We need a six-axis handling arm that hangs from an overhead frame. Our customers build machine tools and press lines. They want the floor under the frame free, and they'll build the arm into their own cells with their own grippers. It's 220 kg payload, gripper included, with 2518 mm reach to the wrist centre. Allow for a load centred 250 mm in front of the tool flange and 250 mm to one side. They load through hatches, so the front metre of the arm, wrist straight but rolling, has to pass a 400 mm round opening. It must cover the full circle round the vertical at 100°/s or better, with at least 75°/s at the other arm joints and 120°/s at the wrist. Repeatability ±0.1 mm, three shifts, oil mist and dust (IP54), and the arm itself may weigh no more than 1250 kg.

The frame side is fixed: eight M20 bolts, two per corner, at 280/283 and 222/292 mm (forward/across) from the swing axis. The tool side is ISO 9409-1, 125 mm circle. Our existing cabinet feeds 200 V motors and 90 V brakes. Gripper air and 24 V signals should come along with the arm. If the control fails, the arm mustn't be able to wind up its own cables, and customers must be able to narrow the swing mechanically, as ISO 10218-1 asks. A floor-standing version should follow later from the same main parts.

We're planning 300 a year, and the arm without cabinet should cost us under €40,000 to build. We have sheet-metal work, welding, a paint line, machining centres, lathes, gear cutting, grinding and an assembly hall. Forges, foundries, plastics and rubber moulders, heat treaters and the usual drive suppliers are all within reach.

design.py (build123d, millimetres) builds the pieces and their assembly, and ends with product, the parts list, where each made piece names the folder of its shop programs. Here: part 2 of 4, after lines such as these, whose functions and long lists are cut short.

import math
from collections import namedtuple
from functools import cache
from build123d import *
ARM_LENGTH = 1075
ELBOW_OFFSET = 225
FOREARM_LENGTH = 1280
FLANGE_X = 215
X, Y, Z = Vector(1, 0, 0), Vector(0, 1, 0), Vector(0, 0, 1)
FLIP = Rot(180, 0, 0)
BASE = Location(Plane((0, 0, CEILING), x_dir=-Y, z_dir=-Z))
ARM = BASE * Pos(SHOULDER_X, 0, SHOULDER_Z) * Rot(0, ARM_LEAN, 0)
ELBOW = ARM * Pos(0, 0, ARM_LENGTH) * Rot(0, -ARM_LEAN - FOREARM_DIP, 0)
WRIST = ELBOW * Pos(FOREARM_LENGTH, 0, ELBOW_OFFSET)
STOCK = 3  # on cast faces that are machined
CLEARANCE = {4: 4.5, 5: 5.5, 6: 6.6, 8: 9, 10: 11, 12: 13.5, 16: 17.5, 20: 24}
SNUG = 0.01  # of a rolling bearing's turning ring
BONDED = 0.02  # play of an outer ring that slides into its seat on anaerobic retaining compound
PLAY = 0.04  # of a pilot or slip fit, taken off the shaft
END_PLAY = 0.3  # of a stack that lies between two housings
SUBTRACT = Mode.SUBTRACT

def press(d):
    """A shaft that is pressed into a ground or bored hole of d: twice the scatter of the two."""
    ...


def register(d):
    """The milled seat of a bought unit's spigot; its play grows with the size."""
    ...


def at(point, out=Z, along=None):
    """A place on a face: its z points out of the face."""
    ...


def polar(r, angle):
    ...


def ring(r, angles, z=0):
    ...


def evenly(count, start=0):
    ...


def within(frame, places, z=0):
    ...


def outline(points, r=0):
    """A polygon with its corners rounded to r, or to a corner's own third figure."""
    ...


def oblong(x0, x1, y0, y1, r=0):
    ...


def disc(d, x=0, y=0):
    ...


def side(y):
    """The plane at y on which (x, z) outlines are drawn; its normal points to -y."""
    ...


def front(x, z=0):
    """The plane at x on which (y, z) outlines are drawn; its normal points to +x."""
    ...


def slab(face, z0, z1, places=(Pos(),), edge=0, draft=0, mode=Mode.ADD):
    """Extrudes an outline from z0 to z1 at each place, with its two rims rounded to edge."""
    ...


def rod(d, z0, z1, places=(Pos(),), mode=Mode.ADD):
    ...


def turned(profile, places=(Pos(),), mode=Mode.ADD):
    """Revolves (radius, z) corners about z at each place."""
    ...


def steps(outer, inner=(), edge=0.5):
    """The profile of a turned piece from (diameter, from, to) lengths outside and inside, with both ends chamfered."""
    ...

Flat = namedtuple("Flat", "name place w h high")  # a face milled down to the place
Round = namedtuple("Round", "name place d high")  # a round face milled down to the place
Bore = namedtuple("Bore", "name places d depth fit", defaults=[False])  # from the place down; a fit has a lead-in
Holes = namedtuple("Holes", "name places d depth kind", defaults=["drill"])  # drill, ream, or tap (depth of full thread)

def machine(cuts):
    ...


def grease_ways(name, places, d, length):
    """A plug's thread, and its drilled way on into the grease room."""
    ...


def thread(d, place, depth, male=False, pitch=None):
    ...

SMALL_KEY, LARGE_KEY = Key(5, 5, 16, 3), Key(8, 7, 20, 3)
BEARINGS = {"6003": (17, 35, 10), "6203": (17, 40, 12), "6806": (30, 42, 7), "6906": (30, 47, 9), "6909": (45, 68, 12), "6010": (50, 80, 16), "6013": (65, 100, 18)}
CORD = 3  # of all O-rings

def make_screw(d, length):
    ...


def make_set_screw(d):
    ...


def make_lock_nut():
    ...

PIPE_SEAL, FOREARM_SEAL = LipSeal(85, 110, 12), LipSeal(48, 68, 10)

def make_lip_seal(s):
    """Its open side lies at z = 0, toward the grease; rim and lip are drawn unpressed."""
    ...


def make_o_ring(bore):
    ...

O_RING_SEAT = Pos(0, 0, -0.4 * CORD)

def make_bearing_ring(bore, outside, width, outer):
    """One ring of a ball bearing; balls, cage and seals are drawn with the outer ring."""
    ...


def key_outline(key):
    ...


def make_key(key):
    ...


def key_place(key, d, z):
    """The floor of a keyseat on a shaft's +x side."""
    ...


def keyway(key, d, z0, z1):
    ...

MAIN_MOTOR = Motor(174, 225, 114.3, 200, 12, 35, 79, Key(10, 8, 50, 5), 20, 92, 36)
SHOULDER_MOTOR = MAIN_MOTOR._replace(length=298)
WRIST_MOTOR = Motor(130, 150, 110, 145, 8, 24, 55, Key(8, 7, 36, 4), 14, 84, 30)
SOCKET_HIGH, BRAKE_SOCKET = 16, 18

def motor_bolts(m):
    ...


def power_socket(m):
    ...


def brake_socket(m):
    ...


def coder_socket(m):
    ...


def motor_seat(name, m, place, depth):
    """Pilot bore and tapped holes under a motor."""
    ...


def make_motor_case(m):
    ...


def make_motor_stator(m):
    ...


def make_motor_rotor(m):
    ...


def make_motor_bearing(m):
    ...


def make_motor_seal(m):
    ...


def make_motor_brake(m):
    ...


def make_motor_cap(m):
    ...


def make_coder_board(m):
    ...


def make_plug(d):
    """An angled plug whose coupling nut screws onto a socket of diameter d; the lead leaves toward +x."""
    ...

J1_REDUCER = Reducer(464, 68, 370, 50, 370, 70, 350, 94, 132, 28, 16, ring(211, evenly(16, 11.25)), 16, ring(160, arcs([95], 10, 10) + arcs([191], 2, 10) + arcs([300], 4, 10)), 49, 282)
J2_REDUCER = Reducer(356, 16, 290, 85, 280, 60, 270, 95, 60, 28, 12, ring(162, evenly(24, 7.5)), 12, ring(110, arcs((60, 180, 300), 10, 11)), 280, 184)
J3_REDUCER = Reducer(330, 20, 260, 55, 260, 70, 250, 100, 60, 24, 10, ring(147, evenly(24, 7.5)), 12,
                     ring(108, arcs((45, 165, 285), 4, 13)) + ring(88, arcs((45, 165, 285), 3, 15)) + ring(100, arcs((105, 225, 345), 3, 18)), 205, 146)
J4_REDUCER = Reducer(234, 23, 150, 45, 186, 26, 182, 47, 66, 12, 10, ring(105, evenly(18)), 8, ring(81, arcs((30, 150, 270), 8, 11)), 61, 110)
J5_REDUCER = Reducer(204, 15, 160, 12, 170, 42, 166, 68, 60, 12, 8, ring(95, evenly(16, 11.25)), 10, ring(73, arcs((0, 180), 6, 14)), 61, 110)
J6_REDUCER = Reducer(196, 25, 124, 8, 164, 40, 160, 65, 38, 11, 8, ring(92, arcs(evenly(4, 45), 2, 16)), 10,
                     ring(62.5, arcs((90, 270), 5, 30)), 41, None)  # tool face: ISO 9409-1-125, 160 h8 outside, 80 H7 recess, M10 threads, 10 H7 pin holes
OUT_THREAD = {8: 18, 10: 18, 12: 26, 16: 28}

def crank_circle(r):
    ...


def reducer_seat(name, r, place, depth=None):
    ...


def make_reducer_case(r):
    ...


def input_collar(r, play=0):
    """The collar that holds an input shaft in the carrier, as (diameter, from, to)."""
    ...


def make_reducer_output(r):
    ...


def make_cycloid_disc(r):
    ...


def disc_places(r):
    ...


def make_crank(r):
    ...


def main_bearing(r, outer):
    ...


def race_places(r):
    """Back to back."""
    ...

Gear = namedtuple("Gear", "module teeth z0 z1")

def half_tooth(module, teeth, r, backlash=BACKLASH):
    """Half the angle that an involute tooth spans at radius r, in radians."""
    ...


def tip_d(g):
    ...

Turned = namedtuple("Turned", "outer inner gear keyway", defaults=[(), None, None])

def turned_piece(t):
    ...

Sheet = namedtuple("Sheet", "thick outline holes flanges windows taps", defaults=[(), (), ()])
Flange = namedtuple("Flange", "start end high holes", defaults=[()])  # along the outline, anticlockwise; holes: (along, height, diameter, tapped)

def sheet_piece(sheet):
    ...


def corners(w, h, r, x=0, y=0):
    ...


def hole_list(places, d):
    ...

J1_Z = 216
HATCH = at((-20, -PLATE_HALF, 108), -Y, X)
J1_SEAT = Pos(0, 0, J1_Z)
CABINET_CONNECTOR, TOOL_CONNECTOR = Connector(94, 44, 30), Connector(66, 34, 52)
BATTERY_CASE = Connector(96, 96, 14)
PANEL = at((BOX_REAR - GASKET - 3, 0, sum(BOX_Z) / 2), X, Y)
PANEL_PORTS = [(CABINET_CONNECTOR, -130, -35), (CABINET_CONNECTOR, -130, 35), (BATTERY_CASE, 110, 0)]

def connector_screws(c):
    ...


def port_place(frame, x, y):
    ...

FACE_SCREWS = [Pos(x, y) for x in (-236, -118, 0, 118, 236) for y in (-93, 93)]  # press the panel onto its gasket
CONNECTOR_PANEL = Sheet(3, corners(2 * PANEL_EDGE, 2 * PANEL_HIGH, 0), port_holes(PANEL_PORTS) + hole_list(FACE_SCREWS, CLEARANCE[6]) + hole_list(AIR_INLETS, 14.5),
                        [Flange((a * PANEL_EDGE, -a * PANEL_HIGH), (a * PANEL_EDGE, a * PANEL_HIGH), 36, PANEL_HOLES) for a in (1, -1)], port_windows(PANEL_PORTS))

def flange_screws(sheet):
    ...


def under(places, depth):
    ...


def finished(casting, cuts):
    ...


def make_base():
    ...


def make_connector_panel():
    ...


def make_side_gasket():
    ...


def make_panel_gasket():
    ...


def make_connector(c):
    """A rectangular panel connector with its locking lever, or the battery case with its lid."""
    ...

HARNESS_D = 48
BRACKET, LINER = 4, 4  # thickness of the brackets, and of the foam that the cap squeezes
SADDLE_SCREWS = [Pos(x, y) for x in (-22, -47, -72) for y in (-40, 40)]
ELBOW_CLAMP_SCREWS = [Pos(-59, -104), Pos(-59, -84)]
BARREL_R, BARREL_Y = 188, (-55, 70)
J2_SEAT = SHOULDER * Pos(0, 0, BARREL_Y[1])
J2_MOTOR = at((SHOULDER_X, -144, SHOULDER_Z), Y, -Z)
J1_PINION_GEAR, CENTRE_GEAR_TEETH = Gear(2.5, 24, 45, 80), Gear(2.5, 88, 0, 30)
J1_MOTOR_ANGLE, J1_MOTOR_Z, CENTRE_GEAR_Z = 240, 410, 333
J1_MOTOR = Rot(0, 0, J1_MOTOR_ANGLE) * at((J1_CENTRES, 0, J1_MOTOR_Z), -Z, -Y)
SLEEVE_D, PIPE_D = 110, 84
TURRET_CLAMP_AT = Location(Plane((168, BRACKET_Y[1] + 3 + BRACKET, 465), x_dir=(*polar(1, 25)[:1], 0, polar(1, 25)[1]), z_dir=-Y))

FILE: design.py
CENTRE_KEY = key_place(LARGE_KEY, SLEEVE_D, CENTRE_GEAR_Z - J1_Z + 15)


def make_j1_input():
    seat = CENTRE_GEAR_Z - J1_Z
    with BuildPart() as sleeve:
        turned(steps([(J1_REDUCER.centre - 0.1, 2 - J1_REDUCER.back, seat), (press(SLEEVE_D), seat, seat + 30)]))
        rod(*input_collar(J1_REDUCER))
        rod(92, -J1_REDUCER.back, seat + 30, mode=SUBTRACT)
        slab(key_outline(LARGE_KEY), 0, 10, [CENTRE_KEY], mode=SUBTRACT)
    return sleeve.part


INPUT_SCREW_Z = MAIN_MOTOR.shaft_length + 10


def motor_input(r, motor_face):
    """The input gear that is keyed and screwed to a motor's shaft; z = 0 is the motor's face."""
    m, end = MAIN_MOTOR, motor_face + r.out - 4
    with BuildPart() as gear:
        turned(steps([(54, 7, m.shaft_length + 12), (34, m.shaft_length + 12, end - 26), (r.centre - 1, end - 26, end)]))
        rod(m.shaft, 7, m.shaft_length + 2, mode=SUBTRACT)
        keyway(m.key, m.shaft, 7, m.shaft_length + 2)
        rod(CLEARANCE[8], 7, INPUT_SCREW_Z, mode=SUBTRACT)
        rod(14, INPUT_SCREW_Z, end, mode=SUBTRACT)
    return gear.part


# ---------------------------------------------------------------- upper arm
SHOULDER_R, ELBOW_R, ARM_WALL = 186, 168, 12
ARM_IN, ARM_OUT, ELBOW_IN = 88, 356, 207
J3_SEAT_Y = 185
J2_OUT_Y, J3_OUT_Y = BARREL_Y[1] + J2_REDUCER.out, J3_SEAT_Y + J3_REDUCER.out
J2_WEB, J3_WEB = 35, 25
ARM_J2, ARM_J3 = at((0, 0, 0), Y), at((0, 0, ARM_LENGTH), Y)
ARM_PAD_Y = ARM_OUT + 6
CHANNEL_X, CHANNEL_HALF = 100, 42
CABLE_PLATE_AT = at((CHANNEL_X, ARM_PAD_Y - 2, 555), Y)
PLATE_SCREWS = [Pos(x, y) for x in (-100, 100) for y in (-60, 60)]
CABLE_PLATE = Sheet(3, corners(250, 146, 8), hole_list(PLATE_SCREWS, CLEARANCE[8]))
SADDLES = [at((44, ARM_PAD_Y, 184), Y) * Rot(0, 0, 200), at((110, ARM_PAD_Y, 893), Y) * Rot(0, 0, -4)]
ARM_BOSSES = [at((x, ARM_OUT + 5, z), Y) for x, z in ((170, 204), (172, 316), (172, 760), (166, 872), (14, 752), (-10, 860))]
PIN_LUG = at((-213, 250, -10), Y)
PIN_SCREWS = ring(37, evenly(4, 45))
PIN_COVER = Sheet(6, [], [(0, 0, 44), *hole_list(PIN_SCREWS, CLEARANCE[6])])
PIN_COVER_D = 96
CORE_PRINT = at((86, 0, 756), Y)
ARM_STOP_X = 38  # the elbow squeezes this pad flat before the harness clamp meets the arm
ARM_STOP = at((ARM_STOP_X, 188, 872), X)
ARM_PLUGS = [ARM_J2 * Pos(70, 0, J2_OUT_Y + J2_WEB), ARM_J3 * Pos(58, 0, J3_OUT_Y + J3_WEB)]
ARM_ENDS = [(ARM_J2, J2_REDUCER, J2_OUT_Y, J2_WEB, "J2"), (ARM_J3, J3_REDUCER, J3_OUT_Y, J3_WEB, "J3")]
ARM_CUTS = [cut for end, r, y, web, name in ARM_ENDS for cut in (
    Bore(f"{name} output seat", [end * Pos(0, 0, y - 8) * FLIP], register(r.head), 8, True),
    Round(f"{name} screw face", end * Pos(0, 0, y + web), 252, STOCK + 1),
    Holes(f"{name} output screws", [end * Pos(0, 0, y) * p * FLIP for p in r.out_bolts], CLEARANCE[r.out_screw], web + STOCK + 1))] + [
    *[Flat("clamp pad", s * Pos(-45, 0), 92, 116, STOCK + 1) for s in SADDLES],
    Holes("clamp screws", [s * p for s in SADDLES for p in SADDLE_SCREWS], 6, 15, "tap"),
    Flat("cable plate rails", CABLE_PLATE_AT, 260, 160, STOCK + 1),
    Holes("cable plate screws", within(CABLE_PLATE_AT, PLATE_SCREWS), 8, 16, "tap"),
    Holes("accessory bosses", ARM_BOSSES, 10, 16, "tap"),
    *grease_ways("J2 and J3", ARM_PLUGS, 10, J2_WEB),
    Round("pin lug face", PIN_LUG, 108, 22),
    Holes("pin cover screws", within(PIN_LUG, PIN_SCREWS), 6, 14, "tap"),
]


def arm_body(wall):
    """The arm's skin, or the room that lies a wall inside it."""
    a, b, top = SHOULDER_R - wall, ELBOW_R - wall, ARM_LENGTH
    leave, meet = Vector(polar(a, 150)), Vector(0, top) + Vector(polar(b, 214))
    rear = [leave, *[(x + wall, z) for x, z in ((-84, 205), (-20, 370), (0, 560), (-16, 760), (-70, 895))], meet]
    fore = [(b, top), (190 - wall, 790), (196 - wall, 450), (a, 0)]
    plan = Face(Wire([Edge.make_three_point_arc((a, 0), (0, -a), leave),
                      Edge.make_spline([Vector(p) for p in rear], [Vector(polar(1, 60)), Vector(polar(1, 124))]),
                      Edge.make_three_point_arc(meet, (0, top + b), (b, top)),
                      Edge.make_spline([Vector(p) for p in fore], [Vector(0, -1), Vector(0, -1)])]))
    flank = outline([(ARM_IN + wall, -220), (218 - wall, -220), (234 - wall, -15, 300), (ARM_OUT - wall, 215, 200), (ARM_OUT - wall, 880, 500), (322 - wall, 1280),
                     (ELBOW_IN + wall, 1280), (ELBOW_IN + wall, 760, 600), (ARM_IN + wall, 320, 400)])
    with BuildPart(mode=Mode.PRIVATE) as body:
        slab(plan, 0, 400, [side(420)])
        slab(flank, 0, 600, [front(-300)], mode=Mode.INTERSECT)
        fillet([e for e in body.edges() if e.bounding_box().size.Y < 150 and not (e.geom_type == GeomType.LINE and abs(e.tangent_at().X) > 0.99) and not (e.geom_type == GeomType.LINE and abs(e.tangent_at().Y) > 0.99)], 6 if wall else 9)
    return body.part


@cache
def upper_arm_casting():
    channel = lambda grow: outline([(ARM_OUT + 20, 335 - grow), (302 - grow, 420 - grow, 60), (302 - grow, 690 + grow, 60), (ARM_OUT + 20, 790 + grow)])
    with BuildPart() as room:
        add(arm_body(ARM_WALL))
        web_top = J2_OUT_Y + J2_WEB  # beyond it the screw recess has an even wall of 16
        turned([(0, 0), (SHOULDER_R + 2, 0), (SHOULDER_R + 2, web_top), (177, web_top + 20), (SHOULDER_R + 2, 400), (0, 400)], [ARM_J2], SUBTRACT)
        rod(2 * ELBOW_R + 6, 0, 400, [ARM_J3], SUBTRACT)
        slab(channel(ARM_WALL), -CHANNEL_HALF - ARM_WALL, CHANNEL_HALF + ARM_WALL, [front(CHANNEL_X)], edge=18, mode=SUBTRACT)
        # the walls are even, with bosses only under the threads
        rod(20, -24, 0, within(CABLE_PLATE_AT, PLATE_SCREWS), SUBTRACT)
        rod(16, -22, 0, [s * p for s in SADDLES for p in SADDLE_SCREWS], SUBTRACT)
        rod(24, -25, 0, ARM_BOSSES, SUBTRACT)
        rod(46, 300, 400, [CORE_PRINT], SUBTRACT)
    with BuildPart() as arm:
        add(arm_body(0))
        slab(outline([(-120, 135), (-276, 20, 55), (-268, -70, 55), (-110, -140)]), 0, 150, [side(246)], edge=9)
        rod(104, -20, STOCK, [PIN_LUG])
        slab(oblong(120, 180, 152, 214, 8), 0, 112, [side(110)], edge=6)  # meets the turret's stops
        slab(outline([(ARM_STOP_X, 902), (ARM_STOP_X, 842, 5), (-30, 830, 14), (-66, 902)]), 0, 53, [side(222)], edge=4)
        turned([(0, -30), (21, -30), (21, -6), (16, 0, 3), (0, 0)], ARM_BOSSES)
        slab(disc(28), -30, 0, [at((180, 246, -18), Y)], edge=6)
        slab(oblong(-42, 42, -52, 52, 8), -45, STOCK, [s * Pos(-45, 0) for s in SADDLES])
        slab(oblong(-122, 122, -72, 72, 8), -10, STOCK, [CABLE_PLATE_AT])
        add(room.part, mode=SUBTRACT)
        slab(channel(0), -CHANNEL_HALF, CHANNEL_HALF, [front(CHANNEL_X)], edge=12, mode=SUBTRACT)
        for (end, r, y, web, _), bell, rim in zip(ARM_ENDS, (174, 158), (172, 152)):
            seat, recess = r.head / 2 - STOCK, r.out_seal / 2 - 9  # the recess leads the grease from the reducer's middle to its port
            turned([(0, 0), (bell, 0), (bell, y - 2, 8), (seat + 18, y - 2), (seat + 16, y - 8), (seat, y - 8), (seat, y - STOCK), (recess + 4, y - STOCK), (recess, y + 4), (0, y + 4)], [end], SUBTRACT)
            turned([(0, y + web + STOCK), (122, y + web + STOCK), (124, y + web - 3), (rim - 12, y + web - 3, 10), (rim, 400), (0, 400)], [end], SUBTRACT)
        rod(66, 300, 400, [at((122, 0, 284), Y)], SUBTRACT)
        rod(48, 60, 140, [at((86, 0, 300), Y)], SUBTRACT)
        rod(48, 150, 240, [CORE_PRINT], SUBTRACT)
        rod(30, 240, 400, [CORE_PRINT], SUBTRACT)  # under the harness
        slab(oblong(-26, 26, -34, 34, 10), 140, 215, [Rot(0, 32, 0) * Pos(0, 250, 0) * Rot(0, 0, 90)], mode=SUBTRACT)  # core window
        rod(50, -170, 10, [PIN_LUG], SUBTRACT)
    return arm.part


def make_upper_arm():
    return finished(upper_arm_casting(), ARM_CUTS)


def make_cable_plate():
    return sheet_piece(CABLE_PLATE)


def make_pin_cover():
    with BuildPart() as cover:
        rod(PIN_COVER_D, 0, PIN_COVER.thick)
        for x, y, d in PIN_COVER.holes:
            rod(d, 0, PIN_COVER.thick, [Pos(x, y)], SUBTRACT)
    return cover.part


# ---------------------------------------------------------------- elbow; along the forearm's axis, z is the distance from the elbow
AXIS = at((0, 0, ELBOW_OFFSET), X)
J3_SEAT = at((0, J3_SEAT_Y, 0), Y)
J3_MOTOR = at((0, 40, 0), Y, -Z)
MOTOR_X, CASE_X, ROOT_X = 115, 140, 243
WHEEL_TEETH, PINION_TEETH = 68, 28  # module 2
WRIST_CENTRES = WHEEL_TEETH + PINION_TEETH
MOTOR_SPOTS = {"J4": (-45, 180), "J5": (45, 90), "J6": (135, 90)}  # angle round the axis, and of the plugs
WRIST_MOTORS = {j: AXIS * Pos(*polar(WRIST_CENTRES, a), MOTOR_X) * Rot(0, 0, plugs) for j, (a, plugs) in MOTOR_SPOTS.items()}
WRIST_ROTORS = {j: place * Rot(0, 0, 45) for j, place in WRIST_MOTORS.items()}
WHEEL_X, WHEEL_WIDE = {"J4": 184, "J5": 162, "J6": 141}, 18
CASE_OUTLINE = [(-138, 138), (-138, -20), (-20, -138), (138, -138), (138, 138)]
CASE_LUGS = [Pos(*p) for p in ((-75, 152), (80, 152), (152, 70), (152, -70), (80, -152))]
CASE_REAR_SCREWS = [Pos(-95, -40), Pos(-40, -95)]
CASE_DOWELS = [Pos(0, 123), Pos(123, 0)]
LUG_X = 170
ROOT_BOLTS = ring(123.5, evenly(12))
ROOT_SPIGOT, ROOT_PLAY = 120, 0.12
SLOPE = Location(Plane((169, 0, -62), x_dir=(*polar(1, 55)[:1], 0, polar(1, 55)[1]), z_dir=Y))  # the housing's sloping front
BOX_AT = SLOPE * Pos(0, 0, -137)
TOOL_PORTS = [Pos(u, 8) * Rot(0, 0, 90) for u in (44, 90)]
AIR_PORTS = [Pos(u, -16) for u in (-28, 4)]
CONNECTOR_BOX = Sheet(2, [(-48, -40, 0), (165, -40, 6), (165, 54, 6), (-48, 54, 0)], hole_list(AIR_PORTS, 14.5) + [h for p in TOOL_PORTS for h in hole_list(within(p, connector_screws(TOOL_CONNECTOR)), CLEARANCE[4])],
                      [Flange((110, 54), (-46, 54), 80, [(18, 65, CLEARANCE[6], False), (130, 65, CLEARANCE[6], False)]), Flange((-48, 52), (-48, -38), 80, [(40, 65, CLEARANCE[6], False)])],
                      [(p.position.X - 11, p.position.X + 11, -19, 35, 3) for p in TOOL_PORTS])
GROMMET_AT = BOX_AT * Pos(137, 24, 2)
EDGE_STRIP_AT = BOX_AT * Pos(*CONNECTOR_BOX.flanges[1].end) * Pos(-1.5 * CONNECTOR_BOX.thick, 0, 6)  # on the edge that the J3 leads pass
ELBOW_CLAMP_AT = at((315, 237, 205 + BRACKET), -Z, Y)
J3_PLUG = at((-89, 54, 0), -X)
CASE_PLUGS = [AXIS * at((0, 138, 190), Y), AXIS * at((138, -72, 190), X)]
ELBOW_CUTS = [
    *grease_ways("J3", [J3_PLUG], 10, 46),
    *grease_ways("gear case", CASE_PLUGS, 10, 35),
    Round("J3 reducer face", J3_SEAT, 336, STOCK + 1),
    *reducer_seat("J3", J3_REDUCER, J3_SEAT),
    Flat("J3 motor face", J3_MOTOR * FLIP, 186, 186, STOCK + 1),
    *motor_seat("J3", MAIN_MOTOR, J3_MOTOR, 6),
    Flat("gear case face", AXIS * Pos(16, 36, CASE_X) * FLIP, 310, 272, STOCK + 1),
    Flat("gear case face over the barrel", AXIS * Pos(50, -136, CASE_X) * FLIP, 240, 74, STOCK + 1),
    Bore("wheel bearing seat", [AXIS * Pos(0, 0, 206) * FLIP], BEARINGS["6013"][1] - SNUG, 22, True),
    Holes("plate screws", [AXIS * Pos(0, 0, CASE_X) * p * FLIP for p in CASE_LUGS], CLEARANCE[10], LUG_X - CASE_X + 1),
    Holes("rear plate screws", [AXIS * Pos(0, 0, CASE_X) * p * FLIP for p in CASE_REAR_SCREWS], 10, 28, "tap"),
    Holes("dowel holes", [AXIS * Pos(0, 0, CASE_X) * p * FLIP for p in CASE_DOWELS], 8, 12, "ream"),
    Round("forearm face", AXIS * Pos(0, 0, ROOT_X), 286, STOCK + 1),
    Bore("forearm register", [AXIS * Pos(0, 0, ROOT_X)], ROOT_SPIGOT, 5, True),
    Holes("forearm screws", within(AXIS, ROOT_BOLTS, ROOT_X), 12, 25, "tap"),
    Holes("box screws", within(BOX_AT, under(flange_screws(CONNECTOR_BOX), 2)), 6, 12, "tap"),
    Holes("clamp screws", within(ELBOW_CLAMP_AT * Pos(0, 0, BRACKET), [p * FLIP for p in ELBOW_CLAMP_SCREWS]), 8, 16, "tap"),
    Holes("accessory screws", [AXIS * at((141, y, x), X) for y in (-40, 40) for x in (165, 200)], 10, 14, "tap"),
]


def case_outline():
    with BuildSketch() as plan:
        add(outline(CASE_OUTLINE, 28))
        for lug in CASE_LUGS:
            inward = Vector(0, 1) if abs(lug.position.Y) > 150 else Vector(1, 0)
            add(lug * oblong(-15 - 9 * inward.X * (lug.position.X > 0), 15, -15 - 9 * inward.Y * (lug.position.Y > 0), 15 + 9 * inward.Y * (lug.position.Y < 0), 12))
    return plan.face()


@cache
def elbow_casting():
    top, foot, nose = (137, -108), (250, 54), (238, 112)
    with BuildPart() as elbow:
        turned([(0, J3_SEAT_Y + STOCK), (164, J3_SEAT_Y + STOCK), (164, 116, 12), (138, 92, 30), (100, 70), (0, 70)], [at((0, 0, 0), Y)])
        slab(oblong(-89, 89, -89, 89, 8), -STOCK, 50, [J3_MOTOR])
        slab(outline([(20, -108), (*top, 12), (*foot, 20), nose, (146, 112), (146, 80), (20, 80)]), 0, 118, [side(166)], edge=9)
        slab(outline([(102, -107, 6), (136, -107, 12), (249, 54.3, 20), (237, 111), (147, 111), (147, 78), (102, 56, 10)]), 0, 130, [side(75)], edge=6)
        slab(outline([(146, 40), (236, 60), (239, 205, 8), (146, 205, 8)]), 0, 66, [side(160)], edge=6)
        slab(outline([(190, 8, 8), (252, 16, 8), (246, 90, 20), (186, 78, 14)]), 0, 60, [side(190)], edge=7)  # meets the arm's stop
        slab(oblong(198, 241, 172, 205, 5), 0, 54, [side(194)])
        slab(outline([(-50, -36), (-32, -36), (-32, 36), (108, 36), (108, 56), (-50, 56, 3)]), -85, -40, [SLOPE])
        slab(oblong(-46, 104, -20, 50, 4), -55, -40, [SLOPE])
        for angle in (150, 185, 220):
            slab(disc(28), 78, 150, [at((0, 0, 0), Y) * Pos(*polar(146, angle))], edge=5)
        slab(outline(CASE_OUTLINE, 28), CASE_X + 2, 224, [AXIS], edge=1.5)
        slab(case_outline(), CASE_X - STOCK, LUG_X, [AXIS])
        turned([(0, 200), (136, 200), (140, 226, 6), (140, ROOT_X + STOCK), (0, ROOT_X + STOCK)], [AXIS])
        slab(oblong(152, 213, -56, 56, 8), -12, 0, [AXIS * at((141, 0, 0), X)])
        # rooms
        turned([(0, 200), (127, 200), (127, 132), (112, 132), (108, 100, 15), (58, 72, 12), (45, 72), (45, 56), (54, 56), (54, 20), (0, 20)], [at((0, 0, 0), Y)], SUBTRACT)
        slab(outline([(114, -94), (130, -94), (236, 57), (230, 72), (154, 66), (114, 46)], 5), 0, 128, [side(86)], edge=4, mode=SUBTRACT)
        slab(outline([(170, -4), (190, 10), (226, 62), (222, 94), (168, 94)], 10), 0, 70, [side(146)], edge=8, mode=SUBTRACT)
        rod(26, -20, 10, [SLOPE * at((u, 0, 65), Y) for u in (0, 124)], SUBTRACT)
        slab(outline([(-106, 106), (-106, 30), (-56, -56), (30, -106), (106, -106), (106, 106)], 34), CASE_X - 10, 206, [AXIS], mode=SUBTRACT)
        rod(50, 200, 219, [AXIS * Pos(*polar(WRIST_CENTRES, a)) for a, _ in MOTOR_SPOTS.values()], SUBTRACT)
        turned([(0, 200), (47.5, 200), (47.5, 225), (45, 225), (45, 233), (40, 233), (40, 241), (57, 241), (57, 260), (0, 260)], [AXIS], SUBTRACT)
    return elbow.part


def make_elbow_housing():
    return finished(elbow_casting(), ELBOW_CUTS)


PLATE_MOTORS = [AXIS.inverse() * place for place in WRIST_MOTORS.values()]
REAR_BEARING_X = 128
MOTOR_PLATE_CUTS = [
    Bore("motor pilots", [p * FLIP for p in PLATE_MOTORS], register(WRIST_MOTOR.pilot), CASE_X - MOTOR_X + 0.5, True),
    Holes("motor screws", [p * FLIP * b for p in PLATE_MOTORS for b in motor_bolts(WRIST_MOTOR)], 8, 18, "tap"),
    Bore("bearing seat", [Pos(0, 0, CASE_X)], BEARINGS["6003"][1], CASE_X - REAR_BEARING_X + END_PLAY, True),
    Bore("bearing relief", [Pos(0, 0, REAR_BEARING_X - END_PLAY)], 29, 2),
    Holes("lug screws", within(Pos(0, 0, CASE_X), CASE_LUGS), 10, CASE_X - MOTOR_X + 4, "tap"),
    Holes("rear screws", within(Pos(0, 0, CASE_X), CASE_REAR_SCREWS), CLEARANCE[10], CASE_X - MOTOR_X + 1),
    Holes("dowel holes", within(Pos(0, 0, CASE_X), CASE_DOWELS), 8, 13, "ream"),
]


@cache
def motor_plate_casting():
    with BuildPart() as plate:
        slab(case_outline(), MOTOR_X - STOCK, CASE_X + STOCK)
        rod(WRIST_MOTOR.pilot - 2 * STOCK, -10, 40, PLATE_MOTORS, SUBTRACT)
    return plate.part


MOTOR_PLATE_CUTS = [Flat("motor face", Pos(0, 0, MOTOR_X) * FLIP, 350, 350, STOCK + 1), Flat("joint face", Pos(0, 0, CASE_X), 350, 350, STOCK + 1), *MOTOR_PLATE_CUTS]


def make_motor_plate():
    return finished(motor_plate_casting(), MOTOR_PLATE_CUTS)


def make_connector_box():
    return sheet_piece(CONNECTOR_BOX)


@cache
def make_air_union():
    with BuildPart() as union:
        turned(steps([(14, -12, 0), (16, 0, 18), (19, 18, 28)], [(8, -12, 28)]))
        slab(outline([polar(12, a) for a in evenly(6)]), 0, 7)
        rod(8, 0, 7, mode=SUBTRACT)
    return union.part


@cache
def make_union_nut():
    with BuildPart() as nut:
        slab(outline([polar(11, a) for a in evenly(6)]), 0, 5)
        rod(14, 0, 5, mode=SUBTRACT)
    return nut.part


def make_harness_grommet():
    with BuildPart() as grommet:
        slab(oblong(-27, 27, -28, 28, 5), 0, 32, edge=2)
        rod(HARNESS_D + 1, 4, 32, mode=SUBTRACT)
        rod(22, -30, 0, [at((0, 0, 17), X)], SUBTRACT)
    return grommet.part


def make_edge_strip():
    """The sheet's edge lies along z; the legs point to +y, and are drawn unspread."""
    half, wall, leg, length = CONNECTOR_BOX.thick / 2, 1.5, 8, 44
    with BuildPart() as strip:
        slab(outline([(-half - wall, -wall, 1.5), (half + wall, -wall, 1.5), (half + wall, leg), (-half - wall, leg)]), 0, length)
        slab(oblong(0.2 - half, half - 0.2, 0, leg), 0, length, mode=SUBTRACT)
    return strip.part


# Wrist drive train: three wheels on three concentric shafts
# A bearing between two wheels is pressed onto its hub on the bench; its outer ring then slides into the next wheel, up to a shoulder
OUTER_D, MIDDLE_D, INNER_D = 48, 32, 17
PINION_END = 88


def pinion(joint):
    z = WHEEL_X[joint] - MOTOR_X - 1
    gear = Gear(2, PINION_TEETH, z, z + WHEEL_WIDE + 2)
    outer = [(44, 7, gear.z0), (tip_d(gear), gear.z0, gear.z1), (44, gear.z1, PINION_END)]
    return Turned(outer[:2] if gear.z1 >= PINION_END else outer, [(WRIST_MOTOR.shaft, 7, PINION_END)], gear, (WRIST_MOTOR.key, WRIST_MOTOR.shaft, 7, PINION_END))


def wheel(joint):
    return Gear(2, WHEEL_TEETH, WHEEL_X[joint], WHEEL_X[joint] + WHEEL_WIDE)


WHEEL_D = tip_d(wheel("J4"))
J4_WHEEL = Turned([(WHEEL_D, 184, 202), (74, 202, 210), (65 + SNUG, 210, 228)], [(68 + BONDED, 184, 196), (60, 196, 198), (OUTER_D, 198, 228)], wheel("J4"), (LARGE_KEY, OUTER_D, 184, 228))
J5_WHEEL = Turned([(WHEEL_D, 162, 180), (51, 180, 184), (45 + SNUG, 184, 196)], [(47 + BONDED, 162, 171), (42, 171, 173), (MIDDLE_D, 173, 196)], wheel("J5"), (LARGE_KEY, MIDDLE_D, 162, 196))
J6_WHEEL = Turned([(25, 138, 141), (WHEEL_D, 141, 159), (34, 159, 162), (30 + SNUG, 162, 171)], [(INNER_D, 138, 171)], wheel("J6"), (SMALL_KEY, INNER_D, 138, 171))


def make_j4_pinion():
    return turned_piece(pinion("J4"))


def make_j5_pinion():
    return turned_piece(pinion("J5"))


def make_j6_pinion():
    return turned_piece(pinion("J6"))


def make_j4_wheel():
    return turned_piece(J4_WHEEL)


def make_j5_wheel():
    return turned_piece(J5_WHEEL)


def make_j6_wheel():
    return turned_piece(J6_WHEEL)


# ---------------------------------------------------------------- forearm
J4_SEAT_X, ROOT_FLANGE = 995, 18
J4_SEAT = Pos(0, 0, J4_SEAT_X)
Shaft = namedtuple("Shaft", "d bore z0 seat z1 key keys")  # pressed into its wheel from z0 to seat
OUTER_SHAFT = Shaft(OUTER_D, 37, 199, 228, 1000, LARGE_KEY, (213, 984))
MIDDLE_SHAFT = Shaft(MIDDLE_D, 21, 173, 196, FOREARM_LENGTH - 50, LARGE_KEY, (185, FOREARM_LENGTH - 63))
INNER_SHAFT = Shaft(INNER_D, 0, REAR_BEARING_X, 171, FOREARM_LENGTH - 23, SMALL_KEY, (154, FOREARM_LENGTH - 35))
FOREARM_BOSSES = [at((92, 0, z), X) for z in (403, 571, 739)]
FOREARM_SEAL_AT = Pos(0, 0, 925)
FOREARM_PLUG = at((83.6, 0, 932), (58, 0, -16))  # square to the skin
FOREARM_CUTS = [
    Bore("shaft seal seat", [FOREARM_SEAL_AT], FOREARM_SEAL.seat, FOREARM_SEAL.width, True),
    *grease_ways("J4", [FOREARM_PLUG], 10, 24),
    Round("spigot end", Pos(0, 0, ROOT_X - 4) * FLIP, 140, 8),
    Round("tip face", J4_SEAT, 252, 8),
    *reducer_seat("J4", J4_REDUCER, J4_SEAT),
    Holes("root screws", [Pos(0, 0, ROOT_X) * p * FLIP for p in ROOT_BOLTS], CLEARANCE[12], ROOT_FLANGE + 6),
    Holes("accessory bosses", FOREARM_BOSSES, 10, 14, "tap"),
]
ROOT_R, ROOT_SEAT_R = 140, 110
FOREARM_SKIN = [(ROOT_SEAT_R - 2, ROOT_X + ROOT_FLANGE + 6, 3), (76, 335, 110), (72, 500), (72, 890, 160), (88, 948, 12), (100, 962, 6), (119, 966, 4)]


@cache
def forearm_casting():
    back, face = ROOT_X - STOCK, ROOT_X + ROOT_FLANGE + STOCK
    with BuildPart() as forearm:
        turned([(0, back - 6), (ROOT_SPIGOT / 2 + STOCK, back - 5), (ROOT_SPIGOT / 2 + STOCK + 1, back - 2), (ROOT_R, back), (ROOT_R, face - 1), (ROOT_SEAT_R, face), *FOREARM_SKIN,
                (119, J4_SEAT_X + STOCK - 1), (0, J4_SEAT_X + STOCK + 2)])
        turned([(0, -26), (25, -26), (19, 0, 4), (0, 0)], FOREARM_BOSSES)
        turned([(0, 200), (50, 200), (50, 250, 10), (78, 276, 12), (62, 330, 60), (62, 910, 6), (31, 910), (31, 925), (64, 925, 3), (68, 952), (72, 952), (72, 1020), (0, 1020)], mode=SUBTRACT)
    return forearm.part


def make_forearm():
    spigot = (ROOT_SPIGOT - ROOT_PLAY) / 2
    with BuildPart() as forearm:
        add(forearm_casting())
        turned([(spigot, ROOT_X), (spigot, 220), (150, 220), (150, ROOT_X)], mode=SUBTRACT)
        turned([(ROOT_SEAT_R, ROOT_X + ROOT_FLANGE), (150, ROOT_X + ROOT_FLANGE), (150, ROOT_X + ROOT_FLANGE + 6), (ROOT_SEAT_R, ROOT_X + ROOT_FLANGE + 6)], mode=SUBTRACT)
        machine(FOREARM_CUTS)
    return forearm.part


def shaft_keys(s):
    return [key_place(s.key, s.d, z) for z in s.keys]


def shaft_fits(s):
    """(diameter, from, to) of the rear bearing's seat, if there is one, the wheel's seat and the sliding length."""
    wheel_from = s.z0 + BEARINGS["6003"][2] * (s is INNER_SHAFT)
    return [(d, z0, z1) for d, z0, z1 in ((s.d + SNUG, s.z0, wheel_from), (press(s.d), wheel_from, s.seat), (s.d - PLAY, s.seat, s.z1)) if z1 > z0]


def shaft_piece(s):
    with BuildPart() as shaft:
        for length in shaft_fits(s):
            rod(*length)
        if s.bore:
            rod(s.bore, s.z0, s.z1, mode=SUBTRACT)
        slab(key_outline(s.key), 0, 10, shaft_keys(s), mode=SUBTRACT)
    return shaft.part


def make_outer_shaft():
    return shaft_piece(OUTER_SHAFT)


def make_middle_shaft():
    return shaft_piece(MIDDLE_SHAFT)


def make_inner_shaft():
    return shaft_piece(INNER_SHAFT)


def make_j4_input():
    r = J4_REDUCER
    with BuildPart() as sleeve:
        turned(steps([(r.centre - 0.1, 2 - r.back, r.out - 2)]))
        rod(*input_collar(r))
        turned([(0, -r.back), (OUTER_D / 2 + 3, -r.back), (OUTER_D / 2, 3 - r.back), (OUTER_D / 2, 6), (21, 6), (21, r.out), (0, r.out)], mode=SUBTRACT)
        keyway(LARGE_KEY, OUTER_D, -r.back, 6)
    return sleeve.part


# ---------------------------------------------------------------- wrist; the origin is where its three axes meet
Mitre = namedtuple("Mitre", "module teeth face")
SMALL_MITRE, LARGE_MITRE = Mitre(3, 18, 11), Mitre(3, 24, 9.5)
MITRE_BACKLASH, MITRE_ROOT = 0.15, 1.3
J4_OUT_X = J4_SEAT_X + J4_REDUCER.out - FOREARM_LENGTH
BODY_FLANGE, NECK_R = 40, 47

J5_SEAT = at((0, -115, 0), Y)
J5_OUT_Y = J5_SEAT.position.Y + J5_REDUCER.out
J6_SEAT = at((FLANGE_X - J6_REDUCER.out, 0, 0), X)
ALONG, ACROSS, REARWARD = at((0, 0, 0), X), at((0, 0, 0), Y), at((0, 0, 0), -X)
SPUR_TEETH = Gear(2, 26, 88, 102)
IDLER_X, CROSS_X = 2 * SPUR_TEETH.teeth, 4 * SPUR_TEETH.teeth
CROSS = [at((x, 0, 0), Y, X) for x in (0, CROSS_X)]
IDLER_AT = at((IDLER_X, 0, 0), Y, X)
TRUNNION_D, TRUNNION_Y = 45, (49, 84)
GEAR_CASE_Y, GEAR_FLOOR, FLAT_COVER_Y, ROUND_COVER_Y = 70, 86, 104, -130
MITRE_BEARING_Z = 50
WRIST_STOPS = [at((-134, 0, 60 * a), Z * a) for a in (-1, 1)]
J4_PLUG, J5_PLUG = ALONG * Rot(0, 0, 330) * at((95.5, 0, -218), X), at((0, 14, NECK_R + 1))
J6_PLUGS = [at((141, 0, 84 * a), Z * a) for a in (-1, 1)]
WRIST_EARS = [at((-219, a * 108, -42), Y * a) for a in (1, -1)]
BODY_CUTS = [
    Round("J4 register face", at((J4_OUT_X - 4, 0, 0), -X), 200, STOCK + 1),
    Bore("J4 output seat", [at((J4_OUT_X - 4, 0, 0), -X)], register(J4_REDUCER.head), 4, True),
    Holes("J4 output screws", [ALONG * Pos(0, 0, J4_OUT_X) * p * FLIP for p in J4_REDUCER.out_bolts], CLEARANCE[8], BODY_FLANGE + 1),
    Bore("mitre bearing seat", [at((-142, 0, 0), -X)], BEARINGS["6010"][1], 142 - MITRE_BEARING_Z),
    Round("J5 register face", at((0, J5_OUT_Y - 3, 0), -Y), 220, STOCK + 1),
    Bore("J5 output seat", [at((0, J5_OUT_Y - 3, 0), -Y)], register(J5_REDUCER.head), 3, True),
    Holes("J5 output screws", [ACROSS * Pos(0, 0, J5_OUT_Y) * p * FLIP for p in J5_REDUCER.out_bolts], CLEARANCE[10], 23),
    Round("trunnion face", at((0, GEAR_CASE_Y - 2, 0), Y), 92, STOCK + 1),
    Bore("trunnion seat", [at((0, GEAR_CASE_Y - 2, 0), Y)], TRUNNION_D, GEAR_CASE_Y - 2 - TRUNNION_Y[0], True),
    Holes("accessory screws", WRIST_EARS, 8, 14, "tap"),
    *grease_ways("J4", [J4_PLUG], 10, 53),
    Holes("J5 grease port", [J5_PLUG], 6, 10, "tap"),
]


@cache
def wrist_body_casting():
    rear, seat = J4_OUT_X - 4 - STOCK, J4_OUT_X + BODY_FLANGE
    with BuildPart() as body:
        turned([(0, rear), (96, rear), (95, seat, 4), (72, seat), (70, seat + 14, 20), (60, -150, 60), (49, -118, 40), (NECK_R, -90), (NECK_R, -8), (0, -8)], [ALONG])
        turned([(0, J5_OUT_Y - 6), (108, J5_OUT_Y - 6), (108, -25, 8), (60, -25, 10), (NECK_R + 1, -12, 10), (NECK_R + 1, 34, 10), (40, 50, 10), (40, GEAR_CASE_Y + 1), (0, GEAR_CASE_Y + 1)], [ACROSS])
        slab(outline([(-108, -56, 6), (108, -56, 6), (108, -28, 6), (84, 52, 6), (-84, 52, 6), (-108, -28, 6)]), -235, -203, [front(0)], edge=3)
        slab(oblong(-26, 26, -26, 26, 6), -30, 0, WRIST_STOPS, edge=2)
        # rooms
        turned([(0, -260), (88, -260), (88, J4_OUT_X - STOCK), (45, J4_OUT_X - STOCK), (44, -142), (38.5, -142), (38.5, -20), (0, -20)], [ALONG], SUBTRACT)
        turned([(0, -70), (80, -70), (80, J5_OUT_Y - STOCK), (40.5, J5_OUT_Y - STOCK), (40.5, 33, 6), (20, 44), (20, 80), (0, 80)], [ACROSS], SUBTRACT)
    return body.part


def make_wrist_body():
    return finished(wrist_body_casting(), BODY_CUTS)


GEAR_CASE_SCREWS = [Pos(x, y) for x in (76, 94) for y in (-42, 42)]
COVER_SCREWS = [Pos(x, a * y) for x, y in ((-64, 26), (12, 59), (61, 59), (131, 33)) for a in (1, -1)]
COVER_PLUGS = [Pos(-30, -18), Pos(84, -30)]
COVER_OUTLINE = [(-76, -32, 30), (-34, -68, 50), (85, -68, 40), (134, -43, 10), (143, -34, 6), (143, 34, 6), (134, 43, 10), (85, 68, 40), (-34, 68, 50), (-76, 32, 30)]
GEAR_POCKET = [(-42, -36), (0, -51), (100, -52), (136, -14), (136, 14), (100, 52), (0, 51), (-42, 36)]
FLAT_COVER = Sheet(6, COVER_OUTLINE, hole_list(COVER_SCREWS, CLEARANCE[6]), taps=hole_list(COVER_PLUGS, 6))
ROUND_COVER_AT = at((0, ROUND_COVER_Y, 0), -Y, X)
ROUND_COVER_SCREWS = ring(109, evenly(5))
ROUND_COVER_PLUG = Pos(-28, 15, 9)
TILT_R, TILT_RECESS = 116, 206
J5_CASE_FACE = J5_SEAT * Pos(0, 0, J5_REDUCER.thick)
TILT_CUTS = [
    Round("cover face", ROUND_COVER_AT, 2 * TILT_R + 6, STOCK + 1),
    Bore("J5 flange recess", [ROUND_COVER_AT], TILT_RECESS, J5_CASE_FACE.position.Y - ROUND_COVER_Y, True),
    Bore("J5 reducer seat", [J5_CASE_FACE * FLIP], register(J5_REDUCER.nose), 49, True),
    Holes("J5 reducer screws", [J5_CASE_FACE * p * FLIP for p in J5_REDUCER.case_bolts], 8, 18, "tap"),
    Holes("round cover screws", within(ROUND_COVER_AT, ROUND_COVER_SCREWS), 5, 11, "tap"),
    Flat("J6 reducer face", J6_SEAT, 180, 212, STOCK + 1),
    *reducer_seat("J6", J6_REDUCER, J6_SEAT),
    Flat("gear case pad", CROSS[0] * Pos(98, 0, GEAR_CASE_Y), 74, 122, STOCK + 1),
    Bore("trunnion seat", [CROSS[1] * Pos(0, 0, GEAR_CASE_Y)], TRUNNION_D, GEAR_CASE_Y - TRUNNION_Y[0], True),
    Holes("gear case screws", within(CROSS[0], GEAR_CASE_SCREWS, GEAR_CASE_Y), 8, 16, "tap"),
    *grease_ways("J6", J6_PLUGS, 6, 54),
]


@cache
def tilt_casting():
    face = J6_SEAT.position.X + STOCK
    with BuildPart() as tilt:
        turned([(0, ROUND_COVER_Y - STOCK), (TILT_R, ROUND_COVER_Y - STOCK), (TILT_R, -72, 14), (109, -52, 3), (0, -52)], [ACROSS])
        slab(outline([(50, -98), (138, -82, 20), (148, -82), (148, 82), (138, 82, 20), (50, 98)]), 0, 46, [side(-53)], edge=6)
        add(Solid.make_loft([(front(x) * oblong(-60, GEAR_CASE_Y - 2, -z, z, 10)).outer_wire() for x, z in ((114, 48), (138, 83))]))
        slab(outline([(-100, -84), (98, -84), (98, -48, 3), (GEAR_CASE_Y - 1, -48, 3), (GEAR_CASE_Y - 1, 48, 3), (98, 48, 3), (98, 84), (-100, 84)], 16), 136, face, [front(0)])
        slab(disc(73), 6, 60, [CROSS[1]], edge=5)
        slab(oblong(66, 130, -55, 55, 12), 52, GEAR_CASE_Y + STOCK, [CROSS[0]])
        # rooms
        turned([(0, -140), (100, -140), (100, -103), (82, -103), (82, -40), (0, -40)], [ACROSS], SUBTRACT)
        slab(outline([(-31, -31, 30), (60, -31), (60, 31), (-31, 31, 30)]), 13, TRUNNION_Y[0] - 3, [CROSS[1]], mode=SUBTRACT)
        rod(40, 40, 80, [CROSS[1]], SUBTRACT)
        turned([(0, 120), (32, 120, 2), (32, 144), (59, 144), (59, 160), (0, 160)], [ALONG], SUBTRACT)
    return tilt.part


def make_tilting_housing():
    return finished(tilt_casting(), TILT_CUTS)


IDLER_PIN_D, IDLER_BEARING_Z = 16, 90
GEAR_CASE_CUTS = [
    Bore("bearing seat", [Pos(0, 0, GEAR_FLOOR)], BEARINGS["6909"][1] - SNUG, 14, True),
    Bore("bearing shoulder", [Pos(0, 0, GEAR_FLOOR - 14)], 60, 2.5),
    Bore("trunnion pilot", [Pos(CROSS_X, 0, GEAR_FLOOR)], TRUNNION_D + PLAY, GEAR_FLOOR - GEAR_CASE_Y + 0.5, True),
    Holes("idler pin hole", [Pos(IDLER_X, 0, GEAR_FLOOR)], IDLER_PIN_D, GEAR_FLOOR - GEAR_CASE_Y + 0.5, "ream"),
    Holes("case screws", within(Pos(0, 0, GEAR_FLOOR), GEAR_CASE_SCREWS), CLEARANCE[8], GEAR_FLOOR - GEAR_CASE_Y + 0.5),
    Holes("cover screws", within(Pos(0, 0, FLAT_COVER_Y), COVER_SCREWS), 6, 13, "tap"),
]


@cache
def gear_case_blank():
    with BuildPart() as case:
        slab(outline(COVER_OUTLINE), GEAR_CASE_Y, FLAT_COVER_Y)
        slab(outline(GEAR_POCKET, 10), GEAR_FLOOR, FLAT_COVER_Y, mode=SUBTRACT)
    return case.part


def make_wrist_gear_case():
    return finished(gear_case_blank(), GEAR_CASE_CUTS)


def make_flat_cover():
    return sheet_piece(FLAT_COVER)


ROUND_COVER = Turned([(TILT_RECESS - 0.1, -3, 0), (2 * TILT_R - 3, 0, 4), (204, 4, 9)])
ROUND_COVER_CUTS = [Holes("screws", within(Pos(0, 0, 4), ROUND_COVER_SCREWS), CLEARANCE[5], 4.5), Holes("grease port", [ROUND_COVER_PLUG], 6, 12, "tap")]
ROUND_COVER_RECESS = (194, 2)


def make_round_cover():
    with BuildPart() as cover:
        turned(steps(ROUND_COVER.outer))
        rod(ROUND_COVER_RECESS[0], -3, ROUND_COVER_RECESS[1], mode=SUBTRACT)
        machine(ROUND_COVER_CUTS)
    return cover.part


# The trunnion is pressed in only between its two bearing seats, so that these keep their size.
TRUNNION = Turned([(TRUNNION_D - SNUG, 49, 59), (press(TRUNNION_D), 59, 68), (TRUNNION_D + SNUG, 68, 84)], [(35 - SNUG, 49, 59), (30, 59, 74), (35 - SNUG, 74, 84)])
GEAR_BORE = INNER_D + SNUG - (press(INNER_D) - INNER_D)  # pressed onto a length that also takes a bearing
CROSS_SHAFT = Turned([(INNER_D + SNUG, 23, 59), (21, 59, 74), (INNER_D + SNUG, 74, 102)])
CROSS_KEYS = [key_place(SMALL_KEY, INNER_D, z) for z in (35, 92.5)]
WRIST_SPUR = Turned([(25, 84, SPUR_TEETH.z0), (tip_d(SPUR_TEETH), SPUR_TEETH.z0, SPUR_TEETH.z1)], [(GEAR_BORE, 84, SPUR_TEETH.z1)], SPUR_TEETH, (SMALL_KEY, INNER_D, 84, SPUR_TEETH.z1))
IDLER = Turned([(tip_d(SPUR_TEETH), SPUR_TEETH.z0, SPUR_TEETH.z1)], [(34, SPUR_TEETH.z0, IDLER_BEARING_Z), (BEARINGS["6203"][1] - SNUG, IDLER_BEARING_Z, SPUR_TEETH.z1)], SPUR_TEETH)
IDLER_PIN = Turned([(press(IDLER_PIN_D) + SNUG, 71, GEAR_FLOOR), (21, GEAR_FLOOR, IDLER_BEARING_Z), (INNER_D + SNUG, IDLER_BEARING_Z, SPUR_TEETH.z1)])
SPACER_Z = MITRE_BEARING_Z + BEARINGS["6010"][2], -J4_OUT_X - END_PLAY / 2
SPACER = Turned([(79.8, *SPACER_Z)], [(72, *SPACER_Z)])
SPACER_HOLES = Holes("grease holes", [Rot(0, 0, a) * at((40, 0, 218), X) for a in evenly(2)], 8, 5)


def make_trunnion():
    return turned_piece(TRUNNION)


def make_cross_shaft():
    with BuildPart() as shaft:
        turned(steps(CROSS_SHAFT.outer))
        slab(key_outline(SMALL_KEY), 0, 10, CROSS_KEYS, mode=SUBTRACT)
    return shaft.part


def make_wrist_spur():
    return turned_piece(WRIST_SPUR)


def make_idler():
    return turned_piece(IDLER)


def make_idler_pin():
    return turned_piece(IDLER_PIN)


def make_spacer_sleeve():
    return finished(turned_piece(SPACER), [SPACER_HOLES])


def cone_distance(g):
    return g.module * g.teeth / math.sqrt(2)


def mitre_point(g, height, share=1):
    """(radius, z) of a point so many modules over the pitch cone, at that share of the cone distance; the apex is the origin."""
    pitch, rise = g.module * g.teeth / 2, g.module * height / math.sqrt(2)
    return share * (pitch + rise), share * (pitch - rise)


def toe(g):
    return 1 - g.face / cone_distance(g)


def mitre_gap(g):
    """Half a tooth gap at the heel, from root to tip, as (modules over the pitch cone, half width)."""
    teeth = g.teeth * math.sqrt(2)
    pitch = g.module * teeth / 2
    gap = []
    for height in (-MITRE_ROOT, -0.7, -0.3, 0.1, 0.6, 1.2):
        r = pitch + height * g.module
        half = math.pi / teeth - half_tooth(g.module, teeth, r, MITRE_BACKLASH)
        gap.append(((r * math.cos(half) - pitch) / g.module if height > -1 else height, r * math.sin(half)))
    return gap


def mitre_piece(g, profile, way):
    half = [(*mitre_point(g, h), w) for h, w in mitre_gap(g)]
    section = lambda share: Wire.make_polygon([Vector(r, hand * w, z) * share for hand in (1, -1) for r, z, w in half[::hand]])
    gap = Solid.make_loft([section(toe(g) - 0.03), section(1.03)], ruled=True)
    with BuildPart() as gear:
        turned(profile)
        add([Rot(0, 0, a) * gap for a in evenly(g.teeth, 180 / g.teeth)], mode=SUBTRACT)
        keyway(*way)
    return gear.part


def mitre_rim(g, tip_r):
    """The blank from toe to heel: front cone, face cone, a cylindrical land and the back cone."""
    heel = mitre_point(g, 1)
    return [mitre_point(g, -2, toe(g)), mitre_point(g, 1, toe(g)), (tip_r, heel[1] * tip_r / heel[0]), (tip_r, sum(heel) - tip_r), mitre_point(g, -2.2)]


SMALL_RIM, LARGE_RIM = mitre_rim(SMALL_MITRE, 28.5), mitre_rim(LARGE_MITRE, 37.3)
SMALL_HUB, LARGE_HUB, NEST = (30 + SNUG) / 2, (50 + SNUG) / 2, (42 - SNUG) / 2  # radii of the bearing seats
SMALL_PROFILE = [(GEAR_BORE / 2, SMALL_RIM[0][1]), *SMALL_RIM, (17, SMALL_RIM[-1][1]), (17, 40), (SMALL_HUB, 40), (SMALL_HUB, 47), (12.5, 47), (12.5, 49), (GEAR_BORE / 2 + 0.5, 49), (GEAR_BORE / 2, 48.5)]
LARGE_PROFILE = [(NEST, sum(LARGE_RIM[0]) - NEST), *LARGE_RIM[1:], (28, LARGE_RIM[-1][1]), (28, MITRE_BEARING_Z), (LARGE_HUB, MITRE_BEARING_Z), (LARGE_HUB, 74), (LARGE_HUB - 0.5, 74.5), (MIDDLE_D / 2 + 0.5, 74.5), (MIDDLE_D / 2, 74), (MIDDLE_D / 2, 50), (20, 50), (20, 47), (NEST, 47)]


def make_small_mitre():
    return mitre_piece(SMALL_MITRE, SMALL_PROFILE, (SMALL_KEY, INNER_D, 0, 50))


def make_large_mitre():
    return mitre_piece(LARGE_MITRE, LARGE_PROFILE, (LARGE_KEY, MIDDLE_D, 0, 75))


J5_INPUT = at((0, 0, 0), -Y) * Rot(0, 0, 180 / LARGE_MITRE.teeth)
J6_INPUT = at((CROSS_X, 0, 0), X)
J5_INPUT_KEY, J6_INPUT_KEY = key_place(LARGE_KEY, MIDDLE_D, 63), CROSS_KEYS[0]


def mitre_input(r, reducer_place, d, z0, shoulder, z1, key, seat):
    """A reducer's input shaft, with the seat of its mitre gear; the origin is the gear's apex."""
    with BuildPart() as shaft:
        turned(steps([(d, z0, shoulder), (r.centre - 0.1, shoulder, z1)]))
        rod(*input_collar(r), [reducer_place])
        slab(key_outline(key), 0, 10, [seat], mode=SUBTRACT)
    return shaft.part


# ---------------------------------------------------------------- assembly
YELLOW, GREY, BLACK, RED = "#f7d000 paint", "#55585a paint", "#161616 paint", "#c8202c plastic"
pieces, bodies, names, placed = {}, {}, {}, {}


def fit(name, entry, body, shape, *places):
    """Copies of a piece on one body, or on one body each."""
    pieces[name] = entry
    for owner, place in zip([body] * len(places) if isinstance(body, str) else body, places, strict=True):
        copy = f"{name}-{len(names.setdefault(name, [])) + 1}"
        names[name].append(copy)
        placed[copy] = place
        bodies.setdefault(owner, []).append(copy)
    return [Compound.cast(shape.wrapped.Moved(place.wrapped)) for place in places]


def made(name, material, finish, body, shape, *places):
    return fit(name, {"folder": name.lower().replace(" ", "_"), "material": material, "finish": finish}, body, shape, *places)


def bought(name, sold_as, material, finish, grams, body, shape, *places, threads=()):
    entry = {"bought": sold_as, "material": material, "finish": finish, "grams": round(grams)}
    return fit(name, {**entry, "threads": threads} if threads else entry, body, shape, *places)


def screws(name, d, length, body, places, **more):
    return fit(name, {"bought": f"ISO4762 M{d}x{length}", "finish": "blackened steel", **more}, body, make_screw(d, length), *places)


def steel(name, sold_as, body, shape, *places, finish="steel", filled=1.0, threads=()):
    """A bought steel part, with the mass of its shape; filled is less than 1 where rollers, balls or windings are drawn solid."""
    return bought(name, sold_as, "steel", finish, shape.volume * 0.00785 * filled, body, shape, *places, threads=threads)


def o_ring(name, bore, body, *places):
    return fit(name, {"bought": f"ORING {bore}x{CORD}", "material": "rubber NBR"}, body, make_o_ring(bore), *[p * O_RING_SEAT for p in places])


def output_seal(joint, r, body, place):
    return o_ring(f"{joint} output O-ring", r.out_seal, body, place * Pos(0, 0, r.out))


def lip_seal(name, s, body, place):
    return bought(name, f"shaft seal DIN 3760 A {s.shaft}x{s.seat}x{s.width}", "rubber FKM", "black rubber", 0.6 * s.seat, body, make_lip_seal(s), place)


def flush_plugs(name, d, body, places):
    return fit(name, {"bought": f"ISO4026 M{d}x{d}", "finish": "blackened steel"}, body, make_set_screw(d), *places)


def lock_nuts(name, body, places):
    return fit(name, {"bought": "ISO10511 M4"}, body, make_lock_nut(), *[p * FLIP for p in places])


def bearing_ring(name, size, body, *places):
    outer = "outer" in name
    return steel(name, f"ball bearing {size}-2RS {'x'.join(map(str, BEARINGS[size]))}", body, make_bearing_ring(*BEARINGS[size], outer), *places, filled=0.65 if outer else 1)


def keys(name, key, body, *places):
    return steel(name, f"parallel key DIN 6885 A {key.w}x{key.h}x{key.length}", body, make_key(key), *places)


REDUCER_NAMES = {J: f"two-stage cycloidal reducer {kind}, with main bearings and output seal" for J, kind in (
    ("J1", "hollow, size 500, ratio 49, 4900 N m"), ("J2", "size 900, ratio 280, 9000 N m"), ("J3", "size 500, ratio 205, 4900 N m"),
    ("J4", "hollow, size 125, ratio 61, 1400 N m"), ("J5", "size 125, ratio 61, 1400 N m"), ("J6", "size 80, ratio 41, 780 N m, ISO 9409-1-125 output"))}
MOTOR_NAMES = {
    "Main motor": "AC servo motor 200 V 5.5 kW, 30 N m, 4000 rpm, with 35 N m brake and absolute encoder",
    "Shoulder motor": "AC servo motor 200 V 7 kW, 40 N m, 4000 rpm, with 70 N m brake and absolute encoder",
    "Wrist motor": "AC servo motor 200 V 2.7 kW, 12 N m, 4000 rpm, with 12 N m brake and absolute encoder"}


def reducer_part(name, r, body, *places):
    """One kind of part of a reducer, by the end of its name."""
    unit, part = REDUCER_NAMES[name[:2]], name[3:]
    if part == "reducer case":
        return steel(name, unit, body, make_reducer_case(r), *places, finish=BLACK)
    if part == "reducer output":
        tapped = [thread(r.out_screw, Pos(0, 0, r.out) * p, OUT_THREAD[r.out_screw]) for p in r.out_bolts]
        return steel(name, unit, body, make_reducer_output(r), *places, finish="blackened steel", threads=tapped)
    if part == "cycloid disc":
        return steel(name, unit, body, make_cycloid_disc(r), *within(*places, disc_places(r)))
    if part == "crankshaft":
        return steel(name, unit, body, make_crank(r), *within(*places, ring(crank_circle(r), evenly(3))), filled=0.8)
    return steel(name, unit, body, main_bearing(r, "outer" in part), *within(*places, race_places(r)), filled=0.6)


def motor_part(name, m, body, *places):
    """One kind of part of a servo motor, by the end of its name."""
    kind, part = " ".join(name.split()[:2]), " ".join(name.split()[2:])
    unit, socket = MOTOR_NAMES[kind], lambda d, place: thread(d, place, 10, True, 1.5)
    light = lambda shape, finish, density, material, threads=(): bought(name, unit, material, finish, shape.volume * density / 1000, body, shape, *places, threads=threads)
    if part == "case":
        return light(make_motor_case(m), BLACK, 2.7, "aluminium", [socket(m.socket, power_socket(m)), socket(BRAKE_SOCKET, brake_socket(m))])
    if part == "encoder cap":
        return light(make_motor_cap(m), RED, 1.6, "plastic", [socket(BRAKE_SOCKET, coder_socket(m))])
    if part == "encoder board":
        return light(make_coder_board(m), "green plastic", 1.9, "FR4")
    if part == "shaft seal":
        return light(make_motor_seal(m), "black rubber", 1.5, "rubber FKM")
    if part == "rotor":
        return steel(name, unit, body, make_motor_rotor(m), *places, threads=[thread(8, Pos(0, 0, m.shaft_length), 20)])
    if part == "stator":
        return steel(name, unit, body, make_motor_stator(m), *places, finish="copper", filled=0.85)
    if part == "brake":
        return steel(name, unit, body, make_motor_brake(m), *places, filled=0.8)
    owners = [body] * len(places) if isinstance(body, str) else body
    return steel(name, unit, [b for b in owners for _ in range(2)], make_motor_bearing(m), *[p * Pos(0, 0, z) for p in places for z in (-m.flange - 5, -m.length)], filled=0.7)


def plugs(name, d, sold_as, body, places):
    return bought(name, sold_as, "aluminium", "#1d2422 plastic", 0.15 * d * d, body, make_plug(d), *places, threads=[thread(d, Pos(), 10, pitch=1.5)])


def connectors(name, c, sold_as, finish, grams, body, places):
    return bought(name, sold_as, "plastic" if c is BATTERY_CASE else "aluminium", finish, grams, body, make_connector(c), *places)


IRON, ALLOY, WROUGHT = "ductile iron", "aluminium A356", "aluminium 6061-T6"
GEAR_STEEL, SHEET, SHAFT_STEEL = "case-hardening steel 16MnCr5", "mild steel S235", "alloy steel 42CrMo4"
STOP_STEEL = "structural steel S355"
R1, R2, R3, R4, R5, R6 = BASE * J1_SEAT, BASE * J2_SEAT, ELBOW * J3_SEAT, ELBOW * AXIS * J4_SEAT, WRIST * J5_SEAT, WRIST * J6_SEAT
R2_OUT, R3_OUT = ARM * ARM_J2 * Pos(0, 0, BARREL_Y[1]), ARM * ARM_J3 * Pos(0, 0, J3_SEAT_Y)
FORE = ELBOW * AXIS
M1, M2, M3 = BASE * J1_MOTOR, BASE * J2_MOTOR, ELBOW * J3_MOTOR
ROTOR_1 = M1 * Rot(0, 0, 180 / J1_PINION_GEAR.teeth)
M456, ROTORS = [ELBOW * p for p in WRIST_MOTORS.values()], [ELBOW * p for p in WRIST_ROTORS.values()]
MOTORS = [(M1, MAIN_MOTOR), (M2, SHOULDER_MOTOR), (M3, MAIN_MOTOR), *[(p, WRIST_MOTOR) for p in M456]]
MOTOR_BODIES, WRIST_ROTOR_BODIES = ["turret", "turret", "elbow", "elbow", "elbow", "elbow"], ["J4 rotor", "J5 rotor", "J6 rotor"]
POWER_PLUGS = [p * power_socket(m) * Rot(0, 0, turn) for (p, m), turn in zip(MOTORS, (0, 0, 0, 180, -90, -45))]
BRAKE_PLUGS = [p * brake_socket(m) * Rot(0, 0, turn) for (p, m), turn in zip(MOTORS, (-90, 180, 180, -90, -90, -90))]
CODER_PLUGS = [p * coder_socket(m) * Rot(0, 0, turn) for (p, m), turn in zip(MOTORS, (-90, -90, 90, 180, -90, -90))]
CLAMPS = [BASE * TURRET_CLAMP_AT, *within(ARM, SADDLES), ELBOW * ELBOW_CLAMP_AT]
CLAMP_BODIES = ["turret", "arm", "arm", "elbow"]
PORTS = [port_place(BASE * PANEL, x, y) for _, x, y in PANEL_PORTS]
BOX, TOOL_SOCKETS = ELBOW * BOX_AT, [ELBOW * BOX_AT * p * FLIP for p in TOOL_PORTS]
CROSSES, SIDE = within(WRIST, CROSS), WRIST * CROSS[0]
CROSS_BODIES = ["cross shaft", "front shaft"]
IDLER_PLACE = WRIST * IDLER_AT * Rot(0, 0, 180 / SPUR_TEETH.teeth)

if __name__ == "__main__":
    assembly = Compound(children=[
        *made("Base", IRON, GREY, "base", make_base(), BASE),  # Base
        *made("Connector panel", SHEET, GREY, "base", make_connector_panel(), BASE * PANEL),  # Connector panel
        *screws("Panel screw, thread lock", 8, 16, "base", within(BASE * PANEL, flange_screws(CONNECTOR_PANEL))),  # Panel screw, thread lock
        *made("Panel gasket", "rubber NBR", "black rubber", "base", make_panel_gasket(), BASE * PANEL * Pos(0, 0, CONNECTOR_PANEL.thick)),  # Panel gasket
        *screws("Panel face screw, thread lock", 6, 16, "base", [p * FLIP for p in within(BASE * PANEL, FACE_SCREWS)]),  # Panel face screw, thread lock
        *made("Side gasket", "rubber NBR", "black rubber", "base", make_side_gasket(), BASE * HATCH),  # Side gasket
